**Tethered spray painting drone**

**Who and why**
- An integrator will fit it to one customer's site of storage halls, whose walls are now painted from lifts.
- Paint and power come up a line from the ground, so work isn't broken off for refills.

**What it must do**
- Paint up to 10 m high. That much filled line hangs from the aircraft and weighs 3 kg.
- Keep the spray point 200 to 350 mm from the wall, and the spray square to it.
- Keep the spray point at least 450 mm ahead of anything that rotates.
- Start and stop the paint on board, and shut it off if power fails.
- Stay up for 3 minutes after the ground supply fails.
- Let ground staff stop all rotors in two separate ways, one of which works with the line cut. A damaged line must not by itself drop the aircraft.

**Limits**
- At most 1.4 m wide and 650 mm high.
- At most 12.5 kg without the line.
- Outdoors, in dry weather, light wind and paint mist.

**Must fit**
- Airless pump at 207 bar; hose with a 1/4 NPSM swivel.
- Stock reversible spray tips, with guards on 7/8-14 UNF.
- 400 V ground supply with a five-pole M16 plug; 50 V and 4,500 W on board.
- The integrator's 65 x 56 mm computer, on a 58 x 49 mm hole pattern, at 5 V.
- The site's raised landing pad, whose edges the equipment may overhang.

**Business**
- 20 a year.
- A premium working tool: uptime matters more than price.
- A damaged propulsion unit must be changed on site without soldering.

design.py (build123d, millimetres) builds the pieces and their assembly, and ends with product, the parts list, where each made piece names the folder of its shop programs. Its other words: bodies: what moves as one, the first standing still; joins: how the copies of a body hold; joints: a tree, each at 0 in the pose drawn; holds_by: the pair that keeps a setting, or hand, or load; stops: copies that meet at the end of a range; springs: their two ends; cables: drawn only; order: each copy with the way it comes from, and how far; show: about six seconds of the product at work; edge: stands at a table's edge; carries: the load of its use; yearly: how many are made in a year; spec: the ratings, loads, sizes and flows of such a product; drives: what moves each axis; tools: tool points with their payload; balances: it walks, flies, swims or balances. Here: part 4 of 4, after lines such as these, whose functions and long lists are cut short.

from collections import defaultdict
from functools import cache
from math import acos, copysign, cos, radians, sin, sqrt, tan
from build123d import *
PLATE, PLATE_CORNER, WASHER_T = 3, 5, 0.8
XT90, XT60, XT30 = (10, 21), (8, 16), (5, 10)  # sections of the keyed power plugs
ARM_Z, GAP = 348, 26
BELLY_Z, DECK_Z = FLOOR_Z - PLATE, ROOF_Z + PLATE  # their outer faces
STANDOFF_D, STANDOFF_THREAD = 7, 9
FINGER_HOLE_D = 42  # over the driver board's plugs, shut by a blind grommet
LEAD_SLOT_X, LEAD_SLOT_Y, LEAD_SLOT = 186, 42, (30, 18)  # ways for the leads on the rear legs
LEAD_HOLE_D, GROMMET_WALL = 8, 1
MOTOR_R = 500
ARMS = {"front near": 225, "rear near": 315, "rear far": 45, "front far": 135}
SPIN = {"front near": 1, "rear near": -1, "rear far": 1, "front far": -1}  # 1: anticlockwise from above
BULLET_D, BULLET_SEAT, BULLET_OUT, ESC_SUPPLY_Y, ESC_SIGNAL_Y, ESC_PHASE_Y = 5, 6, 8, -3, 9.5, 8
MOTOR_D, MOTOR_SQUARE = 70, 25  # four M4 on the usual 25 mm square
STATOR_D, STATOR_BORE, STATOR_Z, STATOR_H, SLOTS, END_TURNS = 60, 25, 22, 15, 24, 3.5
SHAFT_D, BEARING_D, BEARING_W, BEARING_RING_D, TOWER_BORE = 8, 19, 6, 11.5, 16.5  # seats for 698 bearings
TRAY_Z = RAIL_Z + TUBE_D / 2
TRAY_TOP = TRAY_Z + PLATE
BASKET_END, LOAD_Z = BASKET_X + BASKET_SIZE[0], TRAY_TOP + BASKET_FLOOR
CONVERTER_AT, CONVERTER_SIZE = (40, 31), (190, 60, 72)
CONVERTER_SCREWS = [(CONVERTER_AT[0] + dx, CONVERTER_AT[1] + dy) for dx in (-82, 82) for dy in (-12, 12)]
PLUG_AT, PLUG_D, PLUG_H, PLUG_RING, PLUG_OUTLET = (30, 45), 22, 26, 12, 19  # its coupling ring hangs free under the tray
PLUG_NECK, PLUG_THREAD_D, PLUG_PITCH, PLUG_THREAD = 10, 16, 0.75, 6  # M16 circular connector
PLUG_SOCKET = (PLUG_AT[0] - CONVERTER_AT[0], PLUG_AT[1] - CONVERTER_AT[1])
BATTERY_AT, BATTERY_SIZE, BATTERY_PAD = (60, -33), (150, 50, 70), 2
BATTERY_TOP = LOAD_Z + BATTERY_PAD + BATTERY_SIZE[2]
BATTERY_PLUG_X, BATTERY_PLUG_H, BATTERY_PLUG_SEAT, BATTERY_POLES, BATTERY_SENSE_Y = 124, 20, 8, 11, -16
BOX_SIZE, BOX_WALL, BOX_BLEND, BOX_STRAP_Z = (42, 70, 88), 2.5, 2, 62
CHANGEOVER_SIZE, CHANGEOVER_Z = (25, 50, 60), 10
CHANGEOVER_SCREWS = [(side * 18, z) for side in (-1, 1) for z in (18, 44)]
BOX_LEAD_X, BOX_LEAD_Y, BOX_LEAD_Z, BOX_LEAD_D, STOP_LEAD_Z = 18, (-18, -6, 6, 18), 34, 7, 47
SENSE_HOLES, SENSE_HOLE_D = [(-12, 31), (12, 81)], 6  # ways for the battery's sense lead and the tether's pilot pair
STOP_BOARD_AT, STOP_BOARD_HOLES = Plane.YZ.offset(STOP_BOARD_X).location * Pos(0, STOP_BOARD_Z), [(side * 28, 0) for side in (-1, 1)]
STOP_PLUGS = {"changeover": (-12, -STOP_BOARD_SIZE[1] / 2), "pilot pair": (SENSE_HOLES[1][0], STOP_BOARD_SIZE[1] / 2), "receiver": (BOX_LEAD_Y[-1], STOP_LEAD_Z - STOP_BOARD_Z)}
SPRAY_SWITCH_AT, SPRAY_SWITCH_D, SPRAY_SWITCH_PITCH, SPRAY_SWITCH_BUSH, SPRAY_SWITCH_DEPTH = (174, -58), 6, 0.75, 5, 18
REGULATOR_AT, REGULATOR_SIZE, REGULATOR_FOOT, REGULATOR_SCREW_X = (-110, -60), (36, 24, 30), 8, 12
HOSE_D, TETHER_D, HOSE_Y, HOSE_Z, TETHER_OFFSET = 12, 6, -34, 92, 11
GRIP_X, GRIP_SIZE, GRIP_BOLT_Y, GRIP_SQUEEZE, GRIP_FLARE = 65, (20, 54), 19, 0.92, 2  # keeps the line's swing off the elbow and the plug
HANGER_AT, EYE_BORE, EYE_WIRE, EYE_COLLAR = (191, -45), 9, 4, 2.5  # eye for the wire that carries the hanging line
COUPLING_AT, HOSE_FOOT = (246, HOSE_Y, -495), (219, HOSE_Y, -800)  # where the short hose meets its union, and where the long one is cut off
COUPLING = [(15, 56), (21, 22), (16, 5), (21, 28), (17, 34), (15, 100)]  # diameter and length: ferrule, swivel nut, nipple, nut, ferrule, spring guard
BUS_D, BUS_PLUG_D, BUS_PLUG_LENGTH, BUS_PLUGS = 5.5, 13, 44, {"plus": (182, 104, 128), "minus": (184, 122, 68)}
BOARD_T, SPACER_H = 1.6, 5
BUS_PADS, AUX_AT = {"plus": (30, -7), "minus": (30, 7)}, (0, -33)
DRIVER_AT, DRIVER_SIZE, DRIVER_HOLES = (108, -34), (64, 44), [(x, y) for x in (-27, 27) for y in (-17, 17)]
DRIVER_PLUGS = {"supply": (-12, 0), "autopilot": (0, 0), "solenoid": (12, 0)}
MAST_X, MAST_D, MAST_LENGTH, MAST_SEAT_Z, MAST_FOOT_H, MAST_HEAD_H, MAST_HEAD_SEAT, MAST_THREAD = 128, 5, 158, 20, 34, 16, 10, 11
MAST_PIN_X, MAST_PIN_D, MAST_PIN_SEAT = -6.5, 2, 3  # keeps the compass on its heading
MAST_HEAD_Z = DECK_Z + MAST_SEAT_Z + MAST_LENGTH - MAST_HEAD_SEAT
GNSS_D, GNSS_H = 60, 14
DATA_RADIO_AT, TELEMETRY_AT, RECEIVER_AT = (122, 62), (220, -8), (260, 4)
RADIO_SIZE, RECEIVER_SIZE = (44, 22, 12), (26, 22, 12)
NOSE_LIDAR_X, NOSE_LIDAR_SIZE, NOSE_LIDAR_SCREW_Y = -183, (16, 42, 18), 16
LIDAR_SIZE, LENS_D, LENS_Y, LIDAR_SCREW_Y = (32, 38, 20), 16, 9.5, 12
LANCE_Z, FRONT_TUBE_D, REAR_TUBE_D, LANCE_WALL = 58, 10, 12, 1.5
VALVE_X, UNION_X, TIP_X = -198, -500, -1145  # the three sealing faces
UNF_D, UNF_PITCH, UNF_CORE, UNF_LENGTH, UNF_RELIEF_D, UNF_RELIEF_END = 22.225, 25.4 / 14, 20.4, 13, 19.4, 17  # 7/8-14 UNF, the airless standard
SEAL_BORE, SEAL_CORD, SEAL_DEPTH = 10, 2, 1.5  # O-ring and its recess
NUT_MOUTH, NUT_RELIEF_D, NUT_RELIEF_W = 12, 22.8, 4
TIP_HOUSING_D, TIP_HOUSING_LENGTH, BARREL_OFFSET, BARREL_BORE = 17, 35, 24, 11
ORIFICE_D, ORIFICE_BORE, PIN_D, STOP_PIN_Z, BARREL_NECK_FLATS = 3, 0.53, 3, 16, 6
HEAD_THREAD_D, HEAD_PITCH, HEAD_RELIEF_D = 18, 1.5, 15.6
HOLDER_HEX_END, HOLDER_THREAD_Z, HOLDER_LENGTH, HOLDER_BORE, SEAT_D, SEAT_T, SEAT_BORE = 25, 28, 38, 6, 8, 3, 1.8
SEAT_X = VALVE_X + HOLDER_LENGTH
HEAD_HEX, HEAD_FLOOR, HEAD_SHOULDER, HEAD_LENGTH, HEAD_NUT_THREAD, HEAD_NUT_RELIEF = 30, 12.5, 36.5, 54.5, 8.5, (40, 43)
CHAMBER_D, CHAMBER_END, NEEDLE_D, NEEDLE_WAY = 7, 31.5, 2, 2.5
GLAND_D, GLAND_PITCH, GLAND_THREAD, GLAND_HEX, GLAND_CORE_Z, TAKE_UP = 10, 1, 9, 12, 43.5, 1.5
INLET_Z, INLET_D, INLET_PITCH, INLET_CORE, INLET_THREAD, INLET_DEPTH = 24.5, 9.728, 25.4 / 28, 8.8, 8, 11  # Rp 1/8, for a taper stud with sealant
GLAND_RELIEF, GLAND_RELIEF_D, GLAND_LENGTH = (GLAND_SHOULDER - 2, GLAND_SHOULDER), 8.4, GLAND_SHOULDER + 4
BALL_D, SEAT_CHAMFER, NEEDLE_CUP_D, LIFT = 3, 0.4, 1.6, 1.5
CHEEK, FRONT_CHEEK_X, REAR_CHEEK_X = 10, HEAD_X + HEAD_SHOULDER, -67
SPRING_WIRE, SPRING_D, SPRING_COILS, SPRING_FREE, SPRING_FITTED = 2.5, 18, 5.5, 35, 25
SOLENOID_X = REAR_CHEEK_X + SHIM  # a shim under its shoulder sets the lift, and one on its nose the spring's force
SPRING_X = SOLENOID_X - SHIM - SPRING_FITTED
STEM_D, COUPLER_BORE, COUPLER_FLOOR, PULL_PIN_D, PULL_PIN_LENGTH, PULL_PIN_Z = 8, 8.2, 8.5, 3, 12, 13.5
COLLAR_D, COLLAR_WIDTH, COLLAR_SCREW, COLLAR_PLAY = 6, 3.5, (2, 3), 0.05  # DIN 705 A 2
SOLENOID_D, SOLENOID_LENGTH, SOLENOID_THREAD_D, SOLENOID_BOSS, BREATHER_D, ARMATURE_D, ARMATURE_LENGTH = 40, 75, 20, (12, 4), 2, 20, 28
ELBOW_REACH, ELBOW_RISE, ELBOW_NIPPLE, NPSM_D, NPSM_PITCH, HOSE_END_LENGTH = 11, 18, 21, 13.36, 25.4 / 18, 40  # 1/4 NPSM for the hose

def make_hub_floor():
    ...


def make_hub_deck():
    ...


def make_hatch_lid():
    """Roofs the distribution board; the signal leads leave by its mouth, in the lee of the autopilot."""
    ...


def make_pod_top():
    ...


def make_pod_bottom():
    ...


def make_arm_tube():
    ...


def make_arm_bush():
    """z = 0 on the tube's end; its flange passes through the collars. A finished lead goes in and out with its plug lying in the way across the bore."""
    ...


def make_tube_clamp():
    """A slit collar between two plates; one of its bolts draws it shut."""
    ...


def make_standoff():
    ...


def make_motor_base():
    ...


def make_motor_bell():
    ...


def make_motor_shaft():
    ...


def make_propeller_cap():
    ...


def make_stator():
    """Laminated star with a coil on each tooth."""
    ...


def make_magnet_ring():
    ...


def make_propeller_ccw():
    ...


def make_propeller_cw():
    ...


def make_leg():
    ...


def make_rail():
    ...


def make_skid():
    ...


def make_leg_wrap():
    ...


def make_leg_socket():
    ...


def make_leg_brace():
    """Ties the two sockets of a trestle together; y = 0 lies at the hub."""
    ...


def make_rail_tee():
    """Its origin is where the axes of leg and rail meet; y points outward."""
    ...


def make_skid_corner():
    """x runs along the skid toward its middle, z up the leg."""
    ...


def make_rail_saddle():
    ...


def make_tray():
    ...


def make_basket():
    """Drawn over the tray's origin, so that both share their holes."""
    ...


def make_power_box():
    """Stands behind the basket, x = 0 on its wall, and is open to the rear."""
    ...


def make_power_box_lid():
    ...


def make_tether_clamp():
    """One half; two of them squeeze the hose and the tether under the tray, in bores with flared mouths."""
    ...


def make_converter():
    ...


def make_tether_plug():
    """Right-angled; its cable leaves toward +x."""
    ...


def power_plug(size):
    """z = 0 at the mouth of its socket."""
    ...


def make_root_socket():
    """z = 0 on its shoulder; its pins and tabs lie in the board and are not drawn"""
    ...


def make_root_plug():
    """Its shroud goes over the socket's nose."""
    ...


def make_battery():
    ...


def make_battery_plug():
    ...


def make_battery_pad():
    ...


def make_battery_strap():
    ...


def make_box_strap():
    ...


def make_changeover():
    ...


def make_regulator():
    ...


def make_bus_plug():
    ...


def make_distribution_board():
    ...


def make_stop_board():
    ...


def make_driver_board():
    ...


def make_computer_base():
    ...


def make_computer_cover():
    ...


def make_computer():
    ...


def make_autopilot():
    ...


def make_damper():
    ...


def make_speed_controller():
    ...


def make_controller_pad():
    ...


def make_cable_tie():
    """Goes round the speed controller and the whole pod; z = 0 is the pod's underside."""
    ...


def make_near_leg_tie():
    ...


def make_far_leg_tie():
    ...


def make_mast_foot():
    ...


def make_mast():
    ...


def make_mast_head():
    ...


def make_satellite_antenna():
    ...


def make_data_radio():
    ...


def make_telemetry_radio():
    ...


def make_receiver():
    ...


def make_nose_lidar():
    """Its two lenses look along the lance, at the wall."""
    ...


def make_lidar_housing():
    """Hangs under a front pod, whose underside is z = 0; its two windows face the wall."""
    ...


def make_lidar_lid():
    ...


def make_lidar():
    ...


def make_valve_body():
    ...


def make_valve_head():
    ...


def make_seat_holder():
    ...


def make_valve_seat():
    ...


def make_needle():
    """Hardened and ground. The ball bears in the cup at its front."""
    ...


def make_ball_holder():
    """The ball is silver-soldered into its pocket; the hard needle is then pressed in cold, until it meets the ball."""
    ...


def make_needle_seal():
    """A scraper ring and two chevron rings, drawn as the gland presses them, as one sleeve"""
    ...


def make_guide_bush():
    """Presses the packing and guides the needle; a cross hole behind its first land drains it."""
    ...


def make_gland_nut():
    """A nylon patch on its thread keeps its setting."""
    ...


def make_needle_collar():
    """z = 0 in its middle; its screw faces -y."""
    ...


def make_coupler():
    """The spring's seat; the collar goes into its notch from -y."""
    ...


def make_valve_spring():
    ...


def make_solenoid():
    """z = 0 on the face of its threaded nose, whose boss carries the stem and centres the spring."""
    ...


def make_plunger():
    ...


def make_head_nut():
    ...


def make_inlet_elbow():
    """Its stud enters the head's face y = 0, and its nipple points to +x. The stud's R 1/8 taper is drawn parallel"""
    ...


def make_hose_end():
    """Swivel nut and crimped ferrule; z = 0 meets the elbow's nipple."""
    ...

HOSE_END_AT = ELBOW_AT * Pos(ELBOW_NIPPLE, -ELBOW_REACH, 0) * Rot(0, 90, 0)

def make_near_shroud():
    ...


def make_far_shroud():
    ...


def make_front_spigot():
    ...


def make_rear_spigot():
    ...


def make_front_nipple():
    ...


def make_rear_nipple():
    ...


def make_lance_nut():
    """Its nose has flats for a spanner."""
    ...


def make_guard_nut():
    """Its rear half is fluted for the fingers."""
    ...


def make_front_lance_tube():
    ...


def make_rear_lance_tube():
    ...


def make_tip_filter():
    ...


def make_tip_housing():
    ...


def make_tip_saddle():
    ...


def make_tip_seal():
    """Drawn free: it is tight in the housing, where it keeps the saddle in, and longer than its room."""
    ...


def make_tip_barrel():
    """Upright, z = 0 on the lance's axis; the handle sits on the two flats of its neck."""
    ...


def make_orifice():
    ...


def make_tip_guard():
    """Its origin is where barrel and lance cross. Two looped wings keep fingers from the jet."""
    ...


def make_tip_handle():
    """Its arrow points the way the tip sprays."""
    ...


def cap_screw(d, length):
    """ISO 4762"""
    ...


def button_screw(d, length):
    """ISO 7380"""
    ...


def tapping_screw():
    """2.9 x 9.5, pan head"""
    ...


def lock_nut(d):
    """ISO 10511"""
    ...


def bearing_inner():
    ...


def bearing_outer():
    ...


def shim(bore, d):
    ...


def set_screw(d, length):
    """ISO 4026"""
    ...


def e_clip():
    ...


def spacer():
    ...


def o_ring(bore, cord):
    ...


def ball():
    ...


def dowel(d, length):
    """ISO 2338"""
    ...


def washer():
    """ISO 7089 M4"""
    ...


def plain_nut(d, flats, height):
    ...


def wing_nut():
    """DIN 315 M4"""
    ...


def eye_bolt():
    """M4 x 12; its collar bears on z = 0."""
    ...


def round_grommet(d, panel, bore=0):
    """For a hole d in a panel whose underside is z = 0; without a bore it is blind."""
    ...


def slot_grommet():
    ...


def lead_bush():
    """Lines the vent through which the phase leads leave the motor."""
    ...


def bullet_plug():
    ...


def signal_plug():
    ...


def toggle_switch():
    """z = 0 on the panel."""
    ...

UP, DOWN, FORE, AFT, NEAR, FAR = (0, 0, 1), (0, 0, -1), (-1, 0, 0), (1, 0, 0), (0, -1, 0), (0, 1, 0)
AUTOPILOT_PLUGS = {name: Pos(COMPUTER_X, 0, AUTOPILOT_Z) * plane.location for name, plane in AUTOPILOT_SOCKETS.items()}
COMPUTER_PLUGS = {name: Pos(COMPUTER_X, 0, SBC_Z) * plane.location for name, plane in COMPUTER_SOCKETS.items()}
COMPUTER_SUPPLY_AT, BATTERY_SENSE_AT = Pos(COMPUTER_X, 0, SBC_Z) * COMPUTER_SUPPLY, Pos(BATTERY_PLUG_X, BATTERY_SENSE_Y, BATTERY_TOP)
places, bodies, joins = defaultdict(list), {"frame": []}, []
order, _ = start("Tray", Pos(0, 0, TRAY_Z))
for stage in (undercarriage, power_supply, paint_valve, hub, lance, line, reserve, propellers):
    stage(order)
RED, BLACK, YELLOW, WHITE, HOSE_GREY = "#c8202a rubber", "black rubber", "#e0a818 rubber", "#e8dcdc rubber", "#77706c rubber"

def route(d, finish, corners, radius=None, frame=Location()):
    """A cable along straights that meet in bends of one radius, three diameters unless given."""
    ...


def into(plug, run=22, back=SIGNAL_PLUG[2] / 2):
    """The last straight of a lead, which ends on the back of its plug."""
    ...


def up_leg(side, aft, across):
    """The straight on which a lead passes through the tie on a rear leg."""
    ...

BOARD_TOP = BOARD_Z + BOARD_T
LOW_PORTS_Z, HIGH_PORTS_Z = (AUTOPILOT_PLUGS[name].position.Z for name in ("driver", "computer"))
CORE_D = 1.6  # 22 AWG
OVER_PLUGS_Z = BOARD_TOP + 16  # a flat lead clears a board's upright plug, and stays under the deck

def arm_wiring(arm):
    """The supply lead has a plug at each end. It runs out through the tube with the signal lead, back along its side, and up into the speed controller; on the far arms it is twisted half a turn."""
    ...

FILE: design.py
def hose_and_tether():
    """A wire from the eye bolt to a mesh grip takes the line's weight, so that the hose above the grip hangs slack, at a radius of 120."""
    outlet = (Pos(0, 0, LANCE_Z) * HOSE_END_AT * Pos(0, 0, HOSE_END_LENGTH - 9)).position
    level = outlet.X + (HOSE_Z - outlet.Z) / tan(radians(ELBOW_RISE))
    y, lane = HOSE_Y, HOSE_Y + TETHER_OFFSET
    hanging = [(232, y, -28), (266, y, -220), (262, y, -380), COUPLING_AT]
    lines = [route(HOSE_D, HOSE_GREY, [tuple(outlet), (level, outlet.Y, HOSE_Z), (15, y, HOSE_Z), (135, y, HOSE_Z), *hanging], 120)]
    at, down = Vector(COUPLING_AT), (Vector(HOSE_FOOT) - Vector(COUPLING_AT)).normalized()
    for d, length in COUPLING:
        lines.append(route(d, "stainless steel", [at, at + down * length]))
        at += down * length
    lines.append(route(HOSE_D, "#a8acb0 rubber", [at, HOSE_FOOT]))
    # The tether is taped to the far side of the hose
    plug_x, plug_z = PLUG_AT[0], LOAD_Z - PLUG_NECK - PLUG_OUTLET
    tether = route(TETHER_D, HOSE_GREY, [(plug_x, PLUG_AT[1] - PLUG_D, plug_z), (plug_x, PLUG_AT[1] - PLUG_D - 8, plug_z), (plug_x, lane, HOSE_Z), (GRIP_X, lane, HOSE_Z)])
    tether["through"] += route(TETHER_D, HOSE_GREY, [(GRIP_X, lane, HOSE_Z), (134, lane, HOSE_Z), *[(a - 8, lane, c) for a, _, c in [*hanging, HOSE_FOOT]]], 115)["through"][1:]
    # The hanger is a 1.5 mm wire with a snap hook
    hanger = route(1.5, "blackened steel", [(*HANGER_AT, TRAY_Z - EYE_COLLAR - EYE_WIRE / 2 - EYE_BORE), (251, y, -172)])
    return [*lines, tether, hanger]


def supply_wiring():
    """Converter and battery to the changeover, and from there up the rear legs to the hub."""
    inlet_x, inlet_z = BASKET_END + BOX_LEAD_X, TRAY_TOP + CHANGEOVER_Z + CHANGEOVER_SIZE[2]
    outlet_x, outlet_z = BASKET_END + BOX_WALL + CHANGEOVER_SIZE[0], TRAY_TOP + BOX_LEAD_Z
    converter_top, plug_top = LOAD_Z + CONVERTER_SIZE[2], BATTERY_TOP - BATTERY_PLUG_SEAT + BATTERY_PLUG_H
    sources = [(RED, BATTERY_AT[1] - BATTERY_POLES / 2, plug_top, 224), (BLACK, BATTERY_AT[1] + BATTERY_POLES / 2, plug_top, 218), (RED, 10, converter_top, 218), (BLACK, 24, converter_top, 222)]
    wires = [route(BUS_D, colour, [(BATTERY_PLUG_X, y, height), (BATTERY_PLUG_X, y, top), (inlet_x, hole, top), (inlet_x, hole, inlet_z)])
             for (colour, y, height, top), hole in zip(sources, BOX_LEAD_Y)]
    arch = BOARD_TOP + 3 * BUS_D
    for pole, colour, hole, aft, low, across, lane, slot in (("plus", RED, BOX_LEAD_Y[3], 0, (40, 14), -2.9, 12, LEAD_SLOT_Y), ("minus", BLACK, BOX_LEAD_Y[2], 8, (46, 30), 2.9, 20, LEAD_SLOT_Y + 7)):
        (x, y, z), pad = BUS_PLUGS[pole], BUS_PADS[pole]
        wires.append(route(BUS_D, colour, [(outlet_x, hole, outlet_z), (212 + aft, hole, outlet_z), (212 + aft, hole, 80), (205 + aft, *low), (x, y, z - 26), (x, y, z)]))
        wires.append(route(BUS_D, colour, [(x, y, z + BUS_PLUG_LENGTH), (x, y, 198), *up_leg(1, 10.4, across), (LEAD_SLOT_X, slot, 305), (LEAD_SLOT_X, slot, ARM_Z + 4),
                                           (100, lane, ARM_Z + 4), (60, pad[1], arch), (*pad, arch), (*pad, BOARD_TOP)]))
    # The battery's sense lead goes into the changeover
    back_x, gap_x, ((battery_y, sense_z), (pilot_y, pilot_z)) = BASKET_END + BOX_WALL, BASKET_END - 10, [(y, TRAY_TOP + z) for y, z in SENSE_HOLES]
    wires.append(route(2.5, WHITE, [*into(BATTERY_SENSE_AT, 10)[::-1], (gap_x, battery_y, BATTERY_TOP + 14), (gap_x, battery_y, sense_z), (back_x, battery_y, sense_z)]))
    # The stop board's three leads: the tether's pilot pair by way of the converter, the receiver's stop channel, and its own to the changeover
    pilot, radio, kill = [(Pos(BASKET_END, 0, TRAY_TOP) * STOP_BOARD_AT * Pos(*STOP_PLUGS[name], BOARD_T + height)).position for name, height in (("pilot pair", 2), ("receiver", 4), ("changeover", 2))]
    pilot_x, slot, receiver_z = BATTERY_PLUG_X + 6, (LEAD_SLOT_X + 6, LEAD_SLOT_Y - 6), DECK_Z + RECEIVER_SIZE[2] / 2
    wires += [route(2, BLACK, [(pilot_x, pilot_y, converter_top), (pilot_x, pilot_y, pilot_z), (pilot.X, pilot_y, pilot_z), pilot]),
              route(2, BLACK, [(RECEIVER_AT[0], RECEIVER_AT[1] + RECEIVER_SIZE[1] / 2, receiver_z), (RECEIVER_AT[0], 28, receiver_z), (*slot, receiver_z + 3), (*slot, 316), (199, 42, 298),
                               *up_leg(1, 16.3, 0)[::-1], (194, 110, 214), (212, radio.Y, 181), (212, radio.Y, radio.Z), radio]),
              route(2, BLACK, [kill, (kill.X, kill.Y, outlet_z - 6), (outlet_x, kill.Y, outlet_z - 6)])]
    # Out of it: the power monitor's lead to the autopilot, and the regulator's feed
    slot, (regulator_x, regulator_y) = LEAD_SLOT_Y - 8, REGULATOR_AT
    wires.append(route(3, BLACK, [(outlet_x, BOX_LEAD_Y[1], outlet_z), (208, BOX_LEAD_Y[1], outlet_z), (208, 10, 180), (190, 108, 214), *up_leg(1, 13.5, 0), (195, slot + 8, 296),
                                  (LEAD_SLOT_X, slot, 312), (LEAD_SLOT_X, slot, DECK_Z + 10), (120, slot, DECK_Z + 4), (62, 28, HIGH_PORTS_Z), *into(AUTOPILOT_PLUGS["power monitor"])]))
    wires.append(route(3, BLACK, [(outlet_x, BOX_LEAD_Y[0], outlet_z), (207, BOX_LEAD_Y[0], outlet_z), (207, BOX_LEAD_Y[0], 97), (204, -68, 92), (180, -68, 86), (138, -66, 86),
                                  (112, regulator_y - 2, 98), (regulator_x, regulator_y - 2, 98), (regulator_x, regulator_y - 2, TRAY_TOP)]))
    slot = -LEAD_SLOT_Y - 6
    wires.append(route(4, WHITE, [(regulator_x, regulator_y + 2, TRAY_TOP), (regulator_x, regulator_y + 2, 92), (100, regulator_y + 2, 92), (135, -68, 80), (186, -68, 80),
                                  (181, -138, 98), (174, -172, 150), *up_leg(-1, 9.8, -2), (172, -106, 246), (178, -74, 296), (LEAD_SLOT_X, slot, 314), (LEAD_SLOT_X, slot, DECK_Z + 10),
                                  (120, slot + 6, DECK_Z + 6), (62, -30, DECK_Z + 18), (-35, 0, DECK_Z + 28), *into(COMPUTER_SUPPLY_AT, 22, BULLET_OUT)]))
    return wires


def hub_wiring():
    supply, signals, solenoid = [(DRIVER_AT[0] + x, DRIVER_AT[1] + y) for x, y in DRIVER_PLUGS.values()]
    high, slot, puck_z, radio_z = OVER_PLUGS_Z, 5 - LEAD_SLOT_Y, MAST_HEAD_Z + MAST_HEAD_H + 5, DECK_Z + RADIO_SIZE[2] / 2
    (switch_x, switch_y), switch_z, coil_z = SPRAY_SWITCH_AT, TRAY_TOP - SPRAY_SWITCH_DEPTH, LANCE_Z - 7
    port = {name: into(plug) for name, plug in AUTOPILOT_PLUGS.items()}

    def down_leg(core):
        """The solenoid's two cores lie side by side, from the driver board to below the tray."""
        apart, (x, y) = core * CORE_D / 2, solenoid
        return [(x, y + apart, BOARD_TOP), (x, y + apart, high), (LEAD_SLOT_X, slot + apart, high), (LEAD_SLOT_X, slot + apart, 312), (178 + apart, -66, 294), (170 + apart, -102, 246),
                *up_leg(-1, 10 + apart, 2)[::-1], (174 + apart, -152, 135), (174 + apart, -112, 74)]

    def to_coil(core):
        z = coil_z - core * CORE_D / 2
        return [(130, switch_y + 4, z + 5), (55, 0, z), (SOLENOID_X + SOLENOID_LENGTH, 0, z)]

    return [route(2, RED, [(*AUX_AT, BOARD_TOP), (*AUX_AT, high), (8, -12, high), (64, -22, high), (84, -32, high), (*supply, high), (*supply, BOARD_TOP)]),
            route(2, RED, [(*signals, BOARD_TOP), (*signals, high), (100, -22, high), (70, -17, ARM_Z + 4), (28, -17, ARM_Z + 4), (12, 0, ARM_Z + 4), (12, 0, LOW_PORTS_Z), port["driver"][1]]),
            route(CORE_D, BLACK, [*down_leg(-1), (switch_x, switch_y - 4, 74), (switch_x, switch_y - 4, switch_z)]),
            route(CORE_D, BLACK, [(switch_x, switch_y + 4, switch_z), (switch_x, switch_y + 4, 66), *to_coil(-1)]),
            route(CORE_D, BLACK, [*down_leg(1), (switch_x + CORE_D, switch_y + 4, 62), *to_coil(1)]),
            route(4, BLACK, [(MAST_X + GNSS_D / 2, 0, puck_z), (MAST_X + 66, 0, puck_z), (MAST_X + 66, 0, puck_z - 48), (MAST_X + 5, 3, puck_z - 66), (MAST_X + 4, 9, DECK_Z + 40),
                             (MAST_X - 30, 8, DECK_Z + 8), (62, 2, HIGH_PORTS_Z), *port["satellite"]], 22),
            route(2.5, BLACK, [(DATA_RADIO_AT[0] - RADIO_SIZE[0] / 2, DATA_RADIO_AT[1], radio_z), (78, DATA_RADIO_AT[1], radio_z), (44, 40, DECK_Z + 20), (-35, 9, DECK_Z + 28),
                               *into(COMPUTER_PLUGS["radio"], 26)]),
            route(2.5, RED, [(TELEMETRY_AT[0] - RADIO_SIZE[0] / 2, 0, radio_z), (186, 0, radio_z), (150, 18, radio_z), (110, 18, radio_z), (30, 11, DECK_Z + 28), (-30, 0, HIGH_PORTS_Z), port["telemetry"][1]]),
            route(2.5, WHITE, [(RECEIVER_AT[0] - RECEIVER_SIZE[0] / 2, 11, radio_z), (225, 11, radio_z), (170, 24, DECK_Z + 3), (100, 24, DECK_Z + 3), (62, 20, HIGH_PORTS_Z), *port["receiver"]]),
            route(2.5, BLACK, [*into(COMPUTER_PLUGS["autopilot"])[::-1], *into(AUTOPILOT_PLUGS["computer"], 14)]),
            route(2.5, BLACK, [(NOSE_LIDAR_X, 0, BELLY_Z), *into(AUTOPILOT_PLUGS["nose lidar"], 13)])]


if __name__ == "__main__":
    assembly = Compound(children=[
        *[at * make_hub_floor() for at in places["Hub floor"]],  # Hub floor
        *[at * make_hub_deck() for at in places["Hub deck"]],  # Hub deck
        *[at * make_pod_top() for at in places["Pod top"]],  # Pod top
        *[at * make_pod_bottom() for at in places["Pod bottom"]],  # Pod bottom
        *[at * make_tray() for at in places["Tray"]],  # Tray
        *[at * make_leg_brace() for at in places["Leg brace"]],  # Leg brace
        *[at * make_arm_tube() for at in places["Arm tube"]],  # Arm tube
        *[at * make_leg() for at in places["Leg"]],  # Leg
        *[at * make_rail() for at in places["Rail"]],  # Rail
        *[at * make_skid() for at in places["Skid"]],  # Skid
        *[at * make_mast() for at in places["Mast"]],  # Mast
        *[at * make_tube_clamp() for at in places["Tube clamp"]],  # Tube clamp
        *[at * make_leg_socket() for at in places["Leg socket"]],  # Leg socket
        *[at * make_rail_saddle() for at in places["Rail saddle"]],  # Rail saddle
        *[at * make_standoff() for at in places["Standoff"]],  # Standoff
        *[at * make_mast_foot() for at in places["Mast foot"]],  # Mast foot
        *[at * make_mast_head() for at in places["Mast head"]],  # Mast head
        *[at * make_rail_tee() for at in places["Rail tee"]],  # Rail tee
        *[at * make_skid_corner() for at in places["Skid corner"]],  # Skid corner
        *[at * make_tether_clamp() for at in places["Tether clamp"]],  # Tether clamp
        *[at * make_hatch_lid() for at in places["Hatch lid"]],  # Hatch lid
        *[at * make_arm_bush() for at in places["Arm bush"]],  # Arm bush
        *[at * make_motor_base() for at in places["Motor base"]],  # Motor base
        *[at * make_motor_bell() for at in places["Motor bell"]],  # Motor bell
        *[at * make_motor_shaft() for at in places["Motor shaft"]],  # Motor shaft
        *[at * make_propeller_cap() for at in places["Propeller cap"]],  # Propeller cap
        *[at * make_basket() for at in places["Basket"]],  # Basket
        *[at * make_power_box() for at in places["Power box"]],  # Power box
        *[at * make_power_box_lid() for at in places["Power box lid"]],  # Power box lid
        *[at * make_lidar_housing() for at in places["Lidar housing"]],  # Lidar housing
        *[at * make_lidar_lid() for at in places["Lidar lid"]],  # Lidar lid
        *[at * make_computer_base() for at in places["Computer base"]],  # Computer base
        *[at * make_computer_cover() for at in places["Computer cover"]],  # Computer cover
        *[at * make_distribution_board() for at in places["Distribution board"]],  # Distribution board
        *[at * make_driver_board() for at in places["Driver board"]],  # Driver board
        *[at * make_stop_board() for at in places["Stop board"]],  # Stop board
        *[at * make_valve_body() for at in places["Valve body"]],  # Valve body
        *[at * make_valve_head() for at in places["Valve head"]],  # Valve head
        *[at * make_seat_holder() for at in places["Seat holder"]],  # Seat holder
        *[at * make_needle() for at in places["Needle"]],  # Needle
        *[at * make_ball_holder() for at in places["Ball holder"]],  # Ball holder
        *[at * make_gland_nut() for at in places["Gland nut"]],  # Gland nut
        *[at * make_coupler() for at in places["Coupler"]],  # Coupler
        *[at * make_guide_bush() for at in places["Guide bush"]],  # Guide bush
        *[at * make_valve_spring() for at in places["Valve spring"]],  # Valve spring
        *[at * make_near_shroud() for at in places["Near shroud"]],  # Near shroud
        *[at * make_far_shroud() for at in places["Far shroud"]],  # Far shroud
        *[at * make_front_spigot() for at in places["Front spigot"]],  # Front spigot
        *[at * make_rear_spigot() for at in places["Rear spigot"]],  # Rear spigot
        *[at * make_front_nipple() for at in places["Front nipple"]],  # Front nipple
        *[at * make_rear_nipple() for at in places["Rear nipple"]],  # Rear nipple
        *[at * make_front_lance_tube() for at in places["Front lance tube"]],  # Front lance tube
        *[at * make_rear_lance_tube() for at in places["Rear lance tube"]],  # Rear lance tube
        *[at * make_lance_nut() for at in places["Lance nut"]],  # Lance nut
        *[at * make_guard_nut() for at in places["Guard nut"]],  # Guard nut
        *[at * make_tip_housing() for at in places["Tip housing"]],  # Tip housing
        *[at * make_tip_saddle() for at in places["Tip saddle"]],  # Tip saddle
        *[at * make_tip_seal() for at in places["Tip seal"]],  # Tip seal
        *[at * make_tip_barrel() for at in places["Tip barrel"]],  # Tip barrel
        *[at * make_tip_guard() for at in places["Tip guard"]],  # Tip guard
        *[at * make_tip_handle() for at in places["Tip handle"]],  # Tip handle
        *[at * make_stator() for at in places["Stator"]],  # Stator
        *[at * make_magnet_ring() for at in places["Magnet ring"]],  # Magnet ring
        *[at * bearing_outer() for at in places["Bearing outer ring"]],  # Bearing outer ring
        *[at * bearing_inner() for at in places["Bearing inner ring"]],  # Bearing inner ring
        *[at * shim(SHAFT_D, 11) for at in places["Shim"]],  # Shim
        *[at * shim(SOLENOID_THREAD_D, 28) for at in places["Lift shim"]],  # Lift shim
        *[at * shim(SOLENOID_BOSS[0], SPRING_D) for at in places["Spring shim"]],  # Spring shim
        *[at * e_clip() for at in places["Shaft clip"]],  # Shaft clip
        *[at * make_propeller_ccw() for at in places["Propeller CCW"]],  # Propeller CCW
        *[at * make_propeller_cw() for at in places["Propeller CW"]],  # Propeller CW
        *[at * make_speed_controller() for at in places["Speed controller"]],  # Speed controller
        *[at * make_controller_pad() for at in places["Controller pad"]],  # Controller pad
        *[at * make_cable_tie() for at in places["Cable tie"]],  # Cable tie
        *[at * make_converter() for at in places["Converter"]],  # Converter
        *[at * make_tether_plug() for at in places["Tether plug"]],  # Tether plug
        *[at * make_battery() for at in places["Battery"]],  # Battery
        *[at * make_battery_plug() for at in places["Battery plug"]],  # Battery plug
        *[at * bullet_plug() for at in places["Bullet plug"]],  # Bullet plug
        *[at * power_plug(XT60) for at in places["Supply plug"]],  # Supply plug
        *[at * make_root_socket() for at in places["Root socket"]],  # Root socket
        *[at * make_root_plug() for at in places["Root plug"]],  # Root plug
        *[at * power_plug(XT30) for at in places["Computer plug"]],  # Computer plug
        *[at * make_leg_wrap() for at in places["Leg wrap"]],  # Leg wrap
        *[at * make_near_leg_tie() for at in places["Near leg tie"]],  # Near leg tie
        *[at * make_far_leg_tie() for at in places["Far leg tie"]],  # Far leg tie
        *[at * make_battery_pad() for at in places["Battery pad"]],  # Battery pad
        *[at * make_battery_strap() for at in places["Battery strap"]],  # Battery strap
        *[at * make_box_strap() for at in places["Box strap"]],  # Box strap
        *[at * make_changeover() for at in places["Changeover"]],  # Changeover
        *[at * make_regulator() for at in places["Regulator"]],  # Regulator
        *[at * make_bus_plug() for at in places["Red plug"]],  # Red plug
        *[at * make_bus_plug() for at in places["White plug"]],  # White plug
        *[at * make_autopilot() for at in places["Autopilot"]],  # Autopilot
        *[at * make_damper() for at in places["Damper"]],  # Damper
        *[at * make_computer() for at in places["Computer"]],  # Computer
        *[at * make_satellite_antenna() for at in places["Satellite antenna"]],  # Satellite antenna
        *[at * make_data_radio() for at in places["Data radio"]],  # Data radio
        *[at * make_telemetry_radio() for at in places["Telemetry radio"]],  # Telemetry radio
        *[at * make_receiver() for at in places["Receiver"]],  # Receiver
        *[at * toggle_switch() for at in places["Spray switch"]],  # Spray switch
        *[at * plain_nut(SPRAY_SWITCH_D, 8, 2) for at in places["Switch nut"]],  # Switch nut
        *[at * round_grommet(LEAD_HOLE_D, BOX_WALL, BUS_D) for at in places["Lead grommet"]],  # Lead grommet
        *[at * round_grommet(FINGER_HOLE_D, PLATE) for at in places["Blind grommet"]],  # Blind grommet
        *[at * slot_grommet() for at in places["Grommet"]],  # Grommet
        *[at * lead_bush() for at in places["Lead bush"]],  # Lead bush
        *[at * signal_plug() for at in places["Signal plug"]],  # Signal plug
        *[at * make_lidar() for at in places["Lidar"]],  # Lidar
        *[at * make_nose_lidar() for at in places["Nose lidar"]],  # Nose lidar
        *[at * make_solenoid() for at in places["Solenoid"]],  # Solenoid
        *[at * make_plunger() for at in places["Plunger"]],  # Plunger
        *[at * make_head_nut() for at in places["Head nut"]],  # Head nut
        *[at * ball() for at in places["Valve ball"]],  # Valve ball
        *[at * make_valve_seat() for at in places["Valve seat"]],  # Valve seat
        *[at * make_orifice() for at in places["Orifice"]],  # Orifice
        *[at * make_tip_filter() for at in places["Tip filter"]],  # Tip filter
        *[at * o_ring(SEAL_BORE, SEAL_CORD) for at in places["Seal"]],  # Seal
        *[at * make_needle_seal() for at in places["Needle seal"]],  # Needle seal
        *[at * make_inlet_elbow() for at in places["Inlet elbow"]],  # Inlet elbow
        *[at * make_hose_end() for at in places["Hose end"]],  # Hose end
        *[at * button_screw(3, 10) for at in places["Frame screw"]],  # Frame screw
        *[at * button_screw(3, 16) for at in places["Board screw"]],  # Board screw
        *[at * button_screw(3, 30) for at in places["Leg bolt"]],  # Leg bolt
        *[at * cap_screw(3, 40) for at in places["Clamp bolt"]],  # Clamp bolt
        *[at * cap_screw(4, 12) for at in places["Mount screw"]],  # Mount screw
        *[at * button_screw(4, 40) for at in places["Tether bolt"]],  # Tether bolt
        *[at * button_screw(2.5, 10) for at in places["Computer screw"]],  # Computer screw
        *[at * tapping_screw() for at in places["Lid screw"]],  # Lid screw
        *[at * button_screw(3, 12) for at in places["Basket bolt"]],  # Basket bolt
        *[at * cap_screw(4, 16) for at in places["Valve screw"]],  # Valve screw
        *[at * dowel(PIN_D, 10) for at in places["Stop pin"]],  # Stop pin
        *[at * dowel(MAST_PIN_D, PLATE + MAST_PIN_SEAT) for at in places["Mast pin"]],  # Mast pin
        *[at * washer() for at in places["Washer"]],  # Washer
        *[at * make_needle_collar() for at in places["Needle collar"]],  # Needle collar
        *[at * set_screw(*COLLAR_SCREW) for at in places["Collar screw"]],  # Collar screw
        *[at * dowel(PULL_PIN_D, PULL_PIN_LENGTH) for at in places["Pull pin"]],  # Pull pin
        *[at * lock_nut(3) for at in places["Lock nut M3"]],  # Lock nut M3
        *[at * lock_nut(4) for at in places["Lock nut M4"]],  # Lock nut M4
        *[at * plain_nut(4, 7, 3.2) for at in places["Stud nut"]],  # Stud nut
        *[at * wing_nut() for at in places["Wing nut"]],  # Wing nut
        *[at * eye_bolt() for at in places["Eye bolt"]],  # Eye bolt
        *[at * spacer() for at in places["Spacer"]],  # Spacer
    ])


def made(name, material, finish, **more):
    return {name: {"folder": name.lower().replace(" ", "_"), "material": material, "finish": finish, **more}}


def bought(name, what, finish=None, material=None, grams=None, **more):
    details = {"finish": finish, "material": material, "grams": grams}
    return {name: {"bought": what, **{key: value for key, value in details.items() if value}, **more}}


def thread(male, d, pitch, start, end):
    start, end = [(0, 0, point) if isinstance(point, (int, float)) else point for point in (start, end)]
    return {"male": male, "d": d, "pitch": pitch, "from": start, "to": end}


def tapped_holes(d, mouths, way, depth):
    return [thread(False, d, {3: 0.5, 4: 0.7}[d], mouth, tuple(Vector(mouth) + Vector(way) * depth)) for mouth in mouths]


LAMINATE = "phenolic laminate"
CARBON, NYLON, BLACK_ANODISED, SILVER, BLUE = "#1c1c1e plastic", "#202022 plastic", "black anodised", "aluminium", "#1450a8 plastic"
AL6061, STEEL303, STEEL316, STEEL420, BRONZE = "aluminium 6061-T6", "stainless steel 303", "stainless steel 316", "stainless steel 420", "phosphor bronze"
MOTOR_KIT = "frameless outrunner motor kit 6015, 24 slots 28 poles, 150 rpm/V, 50 V 1100 W, 20 A lasting"
SOLENOID = "tubular pull solenoid 40 x 75, captive 20 mm armature with buffer, 9.6 ohm coil with freewheel diode, 250 N at 1.5 mm and 2.5 A, 60 W pulling and 8 W holding"
GUARD = "airless tip guard with housing and 7/8-14 nut, 280 bar"
TIP = "reversible airless tip 521, 0.021 inch carbide orifice in a hardened barrel, with handle, 280 bar"
UNF_MALE, UNF_FEMALE = [thread(True, UNF_D, UNF_PITCH, 0, UNF_LENGTH)], [thread(False, UNF_D, UNF_PITCH, NUT_MOUTH, 0)]
NEEDLE_AXIS = (SEAT_X, 0, LANCE_Z)

product = {
    "name": "Tethered spray painting drone",
    "yearly": 20,
    "pieces": {
        **made("Hub floor", LAMINATE, CARBON), **made("Hub deck", LAMINATE, CARBON), **made("Pod top", LAMINATE, CARBON), **made("Pod bottom", LAMINATE, CARBON),
        **made("Tray", LAMINATE, CARBON), **made("Leg brace", LAMINATE, CARBON), **made("Leg", LAMINATE, CARBON), **made("Rail", LAMINATE, CARBON), **made("Skid", LAMINATE, CARBON),
        **bought("Arm tube", "roll-wrapped carbon tube 22 x 19, cut to 390", CARBON, "carbon fibre", 58), **bought("Mast", "pultruded carbon tube 5 x 3, cut to 158", CARBON, "carbon fibre", 3),
        **made("Tube clamp", AL6061, BLACK_ANODISED), **made("Leg socket", AL6061, BLACK_ANODISED), **made("Rail saddle", AL6061, BLACK_ANODISED),
        **bought("Standoff", "round aluminium standoff 7 x 26, M3 female at both ends", SILVER, AL6061, threads=[thread(False, 3, 0.5, 0, STANDOFF_THREAD), thread(False, 3, 0.5, GAP, GAP - STANDOFF_THREAD)]),
        **made("Mast foot", AL6061, BLACK_ANODISED), **made("Mast head", AL6061, BLACK_ANODISED),
        **made("Rail tee", "PA12", NYLON), **made("Skid corner", "PA12", NYLON), **made("Tether clamp", "PA12", NYLON), **made("Hatch lid", "PA12", NYLON), **made("Arm bush", "PA12", NYLON),
        **made("Motor base", AL6061, SILVER), **made("Motor bell", AL6061, SILVER), **made("Motor shaft", STEEL303, "stainless steel"), **made("Propeller cap", AL6061, BLACK_ANODISED),
        **made("Basket", "ASA", "#f2dc12 plastic"), **made("Power box", "PA12", NYLON), **made("Power box lid", "PA12", NYLON),
        **made("Lidar housing", "PA12", NYLON), **made("Lidar lid", "PA12", NYLON), **made("Computer base", AL6061, SILVER), **made("Computer cover", "PA12", "#d6d8dc plastic"),
        **made("Distribution board", "FR4", "green"), **made("Driver board", "FR4", "green"), **made("Stop board", "FR4", "green"),
        **made("Valve body", AL6061, BLACK_ANODISED, threads=[thread(False, SOLENOID_THREAD_D, HEAD_PITCH, (REAR_CHEEK_X + CHEEK, 0, 0), (REAR_CHEEK_X, 0, 0))]),
        **made("Valve head", STEEL303, "stainless steel", threads=[
            thread(False, HEAD_THREAD_D, HEAD_PITCH, 0, HEAD_NUT_THREAD), thread(True, HEAD_THREAD_D, HEAD_PITCH, HEAD_LENGTH, HEAD_NUT_RELIEF[1]),
            thread(False, GLAND_D, GLAND_PITCH, HEAD_LENGTH, HEAD_LENGTH - GLAND_THREAD),
            thread(False, INLET_D, INLET_PITCH, (0, -HEAD_HEX / 2, INLET_Z), (0, INLET_THREAD - HEAD_HEX / 2, INLET_Z))]),

        **made("Seat holder", STEEL303, "stainless steel", threads=[*UNF_MALE, thread(True, HEAD_THREAD_D, HEAD_PITCH, HOLDER_LENGTH, HOLDER_THREAD_Z)]),
        **made("Needle", STEEL420, "stainless steel"), **made("Ball holder", STEEL303, "stainless steel"), **made("Coupler", STEEL420, "stainless steel"),
        **made("Gland nut", STEEL303, "stainless steel", threads=[thread(True, GLAND_D, GLAND_PITCH, 0, GLAND_RELIEF[0])]),
        **made("Guide bush", BRONZE, "bronze"), **made("Valve spring", "stainless steel 304", "stainless steel"),
        **made("Near shroud", "PA12", "#2a2a2a plastic"), **made("Far shroud", "PA12", "#2a2a2a plastic"),
        **made("Front spigot", STEEL316, "stainless steel", threads=UNF_MALE), **made("Front nipple", STEEL316, "stainless steel"),
        **made("Rear spigot", STEEL316, "stainless steel", threads=UNF_MALE), **made("Rear nipple", STEEL316, "stainless steel"),
        **made("Front lance tube", STEEL316, "stainless steel"), **made("Rear lance tube", STEEL316, "stainless steel"),
        **made("Lance nut", AL6061, SILVER, threads=UNF_FEMALE),
        **bought("Tip housing", GUARD, "stainless steel", "stainless steel"), **bought("Guard nut", GUARD, SILVER, "aluminium", threads=UNF_FEMALE), **bought("Tip guard", GUARD, BLUE, "PA6"),
        **bought("Tip barrel", TIP, "stainless steel", "stainless steel"), **bought("Orifice", TIP, "steel", "tungsten carbide"),
        **bought("Tip handle", TIP, BLUE, "PA6"), **bought("Stop pin", TIP, "stainless steel", "stainless steel"),
        **bought("Tip saddle", "keyed metal saddle for a reversible airless tip", "stainless steel", "stainless steel"),
        **bought("Tip seal", "rubber seal for a reversible airless tip", "black rubber", "rubber FKM"),
        **bought("Stator", MOTOR_KIT, "copper", "copper", 215), **bought("Magnet ring", MOTOR_KIT, "#1e1e22 paint", "steel", 115),
        **bought("Bearing outer ring", "BEARING 698"), **bought("Bearing inner ring", "BEARING 698"),
        **bought("Shim", "shim ring 8 x 11 x 0.5", "stainless steel", "stainless steel"), **bought("Shaft clip", "DIN6799 6"),
        **bought("Lift shim", "shim ring DIN 988 20 x 28 x 0.5, picked from 0.1 to 1", "stainless steel", "stainless steel"),
        **bought("Spring shim", "shim ring DIN 988 12 x 18 x 0.5, picked from 0.1 to 1.5", "stainless steel", "stainless steel"),
        **bought("Propeller CCW", "carbon propeller 22 x 7.2 inch, anticlockwise", "#303034 plastic", "carbon fibre", 48),
        **bought("Propeller CW", "carbon propeller 22 x 7.2 inch, clockwise", "#303034 plastic", "carbon fibre", 48),
        **bought("Speed controller", "sensorless brushless speed controller, 60 V 40 A, with XT60 inlet", "#26262c paint", "aluminium", 75),
        **bought("Controller pad", "self-adhesive foam pad 84 x 22 x 5", "black foam", "foam", 1),
        **bought("Cable tie", "cable tie 4.8 x 250", "black plastic", "PA6", 2, flexible=True),
        **bought("Near leg tie", "cable tie 4.8 x 120", "black plastic", "PA6", 1, flexible=True), **bought("Far leg tie", "cable tie 4.8 x 120", "black plastic", "PA6", 1, flexible=True),
        **bought("Bullet plug", "sleeved 3.5 mm bullet plug, 40 A", "black plastic", "brass", 1), **bought("Battery plug", "XT90-S anti-spark plug, 90 A", "#e0a818 plastic", "PA6", 8),
        **bought("Supply plug", "keyed XT60 plug, 30 A lasting", "black plastic", "PA6", 4), **bought("Computer plug", "keyed XT30 plug, 15 A", "#e0a818 plastic", "PA6", 1.5),
        **bought("Root socket", "keyed XT60PW-F board socket, 30 A lasting", "#e0a818 plastic", "PA6", 4), **bought("Root plug", "keyed XT60 plug, male, 30 A lasting", "#e0a818 plastic", "PA6", 4),
        **bought("Leg wrap", "self-adhesive cloth tape 50 wide, five turns", "black fabric", "fabric", 4, flexible=True),
        **bought("Converter", "tether DC-DC converter 400 V to 50 V, 4500 W, 96 %, with input fuse, fan, overheat cut-out and pilot pair", "#30343c paint", "aluminium", 1250,
                 threads=[*tapped_holes(4, [(x - CONVERTER_AT[0], y - CONVERTER_AT[1], 0) for x, y in CONVERTER_SCREWS], UP, 9),
                          thread(True, PLUG_THREAD_D, PLUG_PITCH, (*PLUG_SOCKET, -PLUG_NECK - PLUG_THREAD), (*PLUG_SOCKET, -PLUG_NECK))]),
        **bought("Tether plug", "right-angle circular plug M16 with coupling ring, two poles, earth and two pilots, 600 V 15 A", "black plastic", "PA6", 25, threads=[thread(False, PLUG_THREAD_D, PLUG_PITCH, 0, -PLUG_THREAD - 1)]),
        **bought("Battery", "lithium polymer pack 12S 44.4 V 3300 mAh 30C, with protection circuit and thermistor", "#8c2820 plastic", "plastic", 1000),
        **bought("Battery pad", "self-adhesive rubber pad 150 x 50 x 2", "black rubber", "rubber"),
        **bought("Battery strap", "hook-and-loop strap 20 x 300", "black fabric", "fabric", 5, flexible=True),
        **bought("Box strap", "hook-and-loop strap 20 x 280", "#141414 fabric", "fabric", 5, flexible=True),
        **bought("Changeover", "ideal-diode changeover module 60 V 120 A, with fuses, latching kill input, standby 5 V, and a CAN power monitor with status input and 5 V outlet", SILVER, "aluminium", 110,
                 threads=tapped_holes(3, [(0, y, z) for y, z in CHANGEOVER_SCREWS], AFT, 8)),
        **bought("Regulator", "DC-DC regulator 50 V to 5 V, 25 W", SILVER, "aluminium", 45, threads=tapped_holes(3, [(side * REGULATOR_SCREW_X, 0, 0) for side in (-1, 1)], UP, 9)),
        **bought("Red plug", "7 mm anti-spark bullet connector pair, 150 A", "#d8302c plastic", "PA6", 16),
        **bought("White plug", "7 mm bullet connector pair, 150 A", "white plastic", "PA6", 16),
        **bought("Autopilot", "autopilot with inertial unit and barometer, 5 V 2 W", "black plastic", "plastic", 45),
        **bought("Damper", "self-adhesive damping foam pad 14 x 14 x 4", "grey foam", "foam", 0.3),
        **bought("Computer", "single-board computer 65 x 56, 5 V 6 W, with heat sink", "#1c6030 plastic", "FR4", 40),
        **bought("Satellite antenna", "satellite receiver and compass, 60 mm puck, 5 V 0.5 W", "#18181e plastic", "plastic", 35),
        **bought("Data radio", "data radio with whip antenna, 5 V 2 W", "black plastic", "plastic", 40),
        **bought("Telemetry radio", "telemetry radio with whip antenna, 5 V 1 W", "black plastic", "plastic", 35),
        **bought("Receiver", "control receiver with two antennas and a switched output, 5 V 0.5 W", "#2c2c30 plastic", "plastic", 15),
        **bought("Spray switch", "sealed toggle switch, M6 panel bush, 60 V 3 A", "black plastic", "plastic", 5, threads=[thread(True, SPRAY_SWITCH_D, SPRAY_SWITCH_PITCH, -PLATE, SPRAY_SWITCH_BUSH)]),
        **bought("Switch nut", "panel nut M6 x 0.75", "nickel", "brass", threads=[thread(False, SPRAY_SWITCH_D, SPRAY_SWITCH_PITCH, 0, 2)]),
        **bought("Lead grommet", "grommet for an 8 mm hole in 2.5 mm wall, 5.5 bore", "black rubber", "rubber EPDM"),
        **bought("Blind grommet", "blind grommet for a 42 mm hole in 3 mm plate", "black rubber", "rubber EPDM"),
        **bought("Grommet", "oval grommet for a 30 x 18 slot in 3 mm plate", "black rubber", "rubber"), **bought("Lead bush", "flanged cable sleeve 9 x 7 x 5", "black rubber", "rubber"),
        **bought("Signal plug", "keyed latching crimp plug, 4 poles, 1 mm pitch", "white plastic", "PA6", 0.3),
        **bought("Lidar", "lidar range finder, 5 V 0.7 W", "black plastic", "plastic", 25, threads=tapped_holes(3, [(0, side * LIDAR_SCREW_Y, 0) for side in (-1, 1)], UP, 10)),
        **bought("Nose lidar", "lidar range finder, 5 V 0.35 W", "black plastic", "plastic", 12, threads=tapped_holes(3, [(0, side * NOSE_LIDAR_SCREW_Y, 0) for side in (-1, 1)], DOWN, 9)),
        **bought("Solenoid", SOLENOID, "zinc steel", "steel", 460, threads=[thread(True, SOLENOID_THREAD_D, HEAD_PITCH, 0, CHEEK)]),
        **bought("Plunger", SOLENOID, "nickel", "steel", 87),
        **bought("Head nut", "thin nut DIN 80705 M18 x 1.5, A4", "stainless steel", "stainless steel", threads=[thread(False, HEAD_THREAD_D, HEAD_PITCH, 0, 6)]),
        **bought("Valve ball", "tungsten carbide ball 3 mm", "steel", "tungsten carbide", 0.2), **bought("Valve seat", "tungsten carbide ball seat 8 x 1.8 x 3", "steel", "tungsten carbide", 2),
        **bought("Tip filter", "stainless tip filter, 60 mesh", "stainless steel", "stainless steel", 2), **bought("Seal", "ORING 10x2", "black rubber", "rubber FKM"),
        **bought("Needle seal", "airless needle packing 2 x 6 x 5: UHMWPE scraper ring and two chevron rings of filled PTFE, 350 bar", "white plastic", "PTFE"),
        **bought("Needle collar", "shaft collar DIN 705 A 2", "stainless steel", "stainless steel", threads=[thread(False, COLLAR_SCREW[0], 0.4, (0, -COLLAR_D / 2, 0), (0, -NEEDLE_D / 2, 0))]),
        **bought("Inlet elbow", "stainless elbow R 1/8 to 1/4 NPSM, 350 bar", "stainless steel", "stainless steel", threads=[
            thread(True, INLET_D, INLET_PITCH, (0, INLET_THREAD - 1, 0), (0, 0, 0)), thread(True, NPSM_D, NPSM_PITCH, (ELBOW_NIPPLE, -ELBOW_REACH, 0), (8, -ELBOW_REACH, 0))]),
        **bought("Hose end", "swivel end of an airless hose, 1/4 NPSM, 230 bar", "#404040 paint", "stainless steel", threads=[thread(False, NPSM_D, NPSM_PITCH, -9, 0)]),
        **bought("Frame screw", "ISO7380 M3x10", "blackened steel"), **bought("Board screw", "ISO7380 M3x16", "blackened steel"), **bought("Leg bolt", "ISO7380 M3x30", "stainless steel"),
        **bought("Clamp bolt", "ISO4762 M3x40", "blackened steel"), **bought("Mount screw", "ISO4762 M4x12", "blackened steel"), **bought("Tether bolt", "ISO7380 M4x40", "stainless steel"),
        **bought("Computer screw", "ISO7380 M2.5x10"), **bought("Lid screw", "TAPPING 2.9x9.5", "blackened steel"), **bought("Basket bolt", "ISO7380 M3x12", "blackened steel"),
        **bought("Valve screw", "ISO4762 M4x16", "stainless steel"), **bought("Washer", "ISO7089 M4", "stainless steel"), **bought("Collar screw", "ISO4026 M2x3", "stainless steel"),
        **bought("Pull pin", "ISO2338 3x12", "stainless steel"), **bought("Mast pin", "ISO2338 2x6", "stainless steel"), **bought("Stud nut", "ISO4032 M4", "stainless steel"), **bought("Wing nut", "DIN315 M4", "blackened steel"),
        **bought("Eye bolt", "collared eye bolt M4 x 12, 60 kg", "blackened steel", "stainless steel", threads=[thread(True, 4, 0.7, -12, 0)]),
        **bought("Lock nut M3", "ISO10511 M3", "blackened steel"), **bought("Lock nut M4", "ISO10511 M4", "blackened steel"), **bought("Spacer", "nylon spacer 6 x 3.2 x 5", "white plastic", "PA6"),
    },
    "bodies": bodies,
    "joins": joins,
    "joints": [
        *[{"name": f"rotor {arm}", "type": "hinge", "on": "frame", "moves": f"rotor {arm}", "at": tuple((Rot(0, 0, heading) * Pos(MOTOR_R, 0, DECK_Z + STATOR_Z)).position), "axis": UP}
          for arm, heading in ARMS.items()],
        {"name": "valve", "type": "slide", "on": "frame", "moves": "needle", "at": NEEDLE_AXIS, "axis": AFT, "range": [0, LIFT]},
        {"name": "tip", "type": "hinge", "on": "frame", "moves": "tip", "at": (TIP_X - BARREL_OFFSET, 0, LANCE_Z), "axis": DOWN, "range": [0, 180], "holds_by": ["Tip saddle-1", "Tip barrel-1"]},
    ],
    "stops": [{"joint": "valve", "at": 0, "between": ["Valve ball-1", "Valve seat-1"]}, {"joint": "valve", "at": LIFT, "between": ["Plunger-1", "Solenoid-1"]},
              *[{"joint": "tip", "at": angle, "between": ["Stop pin-1", "Tip guard-1"]} for angle in (0, 180)]],
    "springs": [{"copy": "Valve spring-1", "from": ["needle", (SPRING_X, 0, LANCE_Z)], "to": ["frame", (SPRING_X + SPRING_FITTED, 0, LANCE_Z)]}],
    # 0.064 N m an ampere: 15 A in hover with the line, 20 A lasting, 27 A at 64 N of thrust; 5500 rpm
    "drives": [*[{"joint": f"rotor {arm}", "by": [f"Stator-{number}", f"Magnet ring-{number}"], "rated": 1.25, "peak": 1.7, "speed": 33000, "brake": False} for number, arm in enumerate(ARMS, 1)],
               {"joint": "valve", "by": ["Solenoid-1", "Plunger-1"], "rated": 240, "peak": 250, "speed": 50, "brake": False}],
    "tools": [{"on": "Orifice-1", "at": (TIP_X - BARREL_OFFSET - 4, 0, LANCE_Z), "payload_kg": 0.65}, {"on": "Eye bolt-1", "at": (*HANGER_AT, TRAY_Z - EYE_COLLAR - EYE_BORE), "payload_kg": 3}],
    "carries": [{"on": ["Eye bolt-1"], "newtons": 30}],
    "balances": True,
    "edge": [1, 0, 190],
    # Rails
    #   400 V, 12 A: ground supply, five-core tether (two poles, earth, pilot pair), locking plug, converter with its fuse. The hose's static wire earths valve and lance.
    #   50 V, 90 A peak and 38 A in hover: converter or plugged reserve battery, 10 AWG pairs, changeover with its fuse, 10 AWG pair and bullet plugs, distribution board.
    #   50 V, two branches with a fuse each on the distribution board, in one flat three-core lead to the driver board: 1 A for the flight controls, 3 A for the valve.
    #   5 V, 5 A: regulator on the tray, fed by a fused two-core lead from the changeover; white 18 AWG pair and XT30 to the computer, which loses 0.08 V at 1.9 A.
    #   5 V, twice 0.6 A: driver board, for the autopilot (0.4 A) and its sensors (0.47 A); flat four-core lead (valve signal, ground, 5 V, 5 V) to the autopilot.
    #   5 V, 1 A: the autopilot's second supply, from the changeover through the power monitor's lead.
    #   5 V, 10 mA: the changeover's standby outlet, ahead of its switch; four-core lead (ground, loop sound, 5 V, kill) to the stop board.
    # Loads
    #   Each motor, 27 A peak in its phases and 22 A from the bus: three 16 AWG phase leads from its speed controller, which has a 16 AWG pair with a keyed XT60 at each end from the
    #     distribution board, and a yellow two-core signal lead from the autopilot. It has no brake or encoder; the controller senses back-EMF, and lets the rotor freewheel to slow down.
    #   Solenoid: a 22 AWG pair from the driver board, whose live core goes through the spray switch. The driver regulates 2.5 A to pull and 0.6 A to hold (3.6 W); a coil at 100 C needs 32 V for that.
    #     A diode in the solenoid takes the coil's current wherever the lead is opened.
    #   Wall lidars and data radio: four-core USB leads from the computer. Nose lidar, satellite antenna, telemetry radio, receiver and computer: four-core leads to the autopilot.
    #   Power monitor: four-core CAN lead from the changeover to the autopilot, with the voltage of each source, the current, the state of the stop loop, and the pack's temperature from its sense lead.
    #     The autopilot doesn't arm on a low reserve, and shuts the valve and lands as soon as the tether's supply fails. The converter feeds its own fan.
    # Stopping
    #   Both stops are worked from outside the rotors' reach, and none is on the aircraft. Each goes to the stop board, which after 0.2 s closes the changeover's kill input: that cuts the 50 V bus
    #     from both sources until they are unplugged, so the rotors stop and the spring shuts the valve. Neither needs the autopilot or the computer, and both are tried before each flight.
    #   Stop button: a latching mushroom on the ground supply's cabinet, which is left out. The tether's pilot pair ends there in 470 ohm, and the button's opening contact adds 820 ohm.
    #     The stop board reads 415 to 545 ohm as run and 860 to 1550 ohm as stop. All else (a broken core, a short, a wet plug, a dead board) is a fault, which leaves the rotors their power:
    #     the autopilot doesn't arm, or shuts the valve, warns the pilot and lands.
    #   Radio stop: a guarded switch on the pilot's transmitter sets the receiver's switched output, which has its own two-core lead to the stop board. It works on the reserve, with the tether off or broken.
    #   The spray switch breaks the solenoid's lead, and is off while a hand is at the tip.
    "cables": [*hose_and_tether(), *supply_wiring(), *hub_wiring(), *[wire for arm in ARMS for wire in arm_wiring(arm)]],
    "order": order,
    "show": [{"move": {**{f"rotor {arm}": SPIN[arm] * turned_by for arm in ARMS}, "valve": lift, "tip": tip}, "seconds": seconds, "steady": True}
             for turned_by, lift, tip, seconds in ((0, 0, 180, 0.7), (0, LIFT, 180, 0.3), (0, 0, 180, 0.3), (0, 0, 0, 0.7),
                                                   (720, 0, 0, 1), (1260, LIFT, 0, 0.5), (3420, LIFT, 0, 2), (3960, 0, 0, 0.5))],
    "spec": {"grams": 10000,
             "volts": 50, "watts": 4500,  # the bus on board; the tether brings 400 V
             "mates": [["Motor base-1", f"holes {MOTOR_SQUARE}"]],
             "loads": [{"in": "Front lance tube-1", "bar": 207}, {"in": "Valve head-1", "bar": 207}],
             "flows": [{"of": "paint", "bar": 207, "in": tuple((Pos(0, 0, LANCE_Z) * HOSE_END_AT * Pos(0, 0, 25)).position), "out": (TIP_X - BARREL_OFFSET - 4.2, 0, LANCE_Z),
                        "open": {"valve": LIFT}, "shut": {"valve": 0}, "bore": 0.5}]},
}
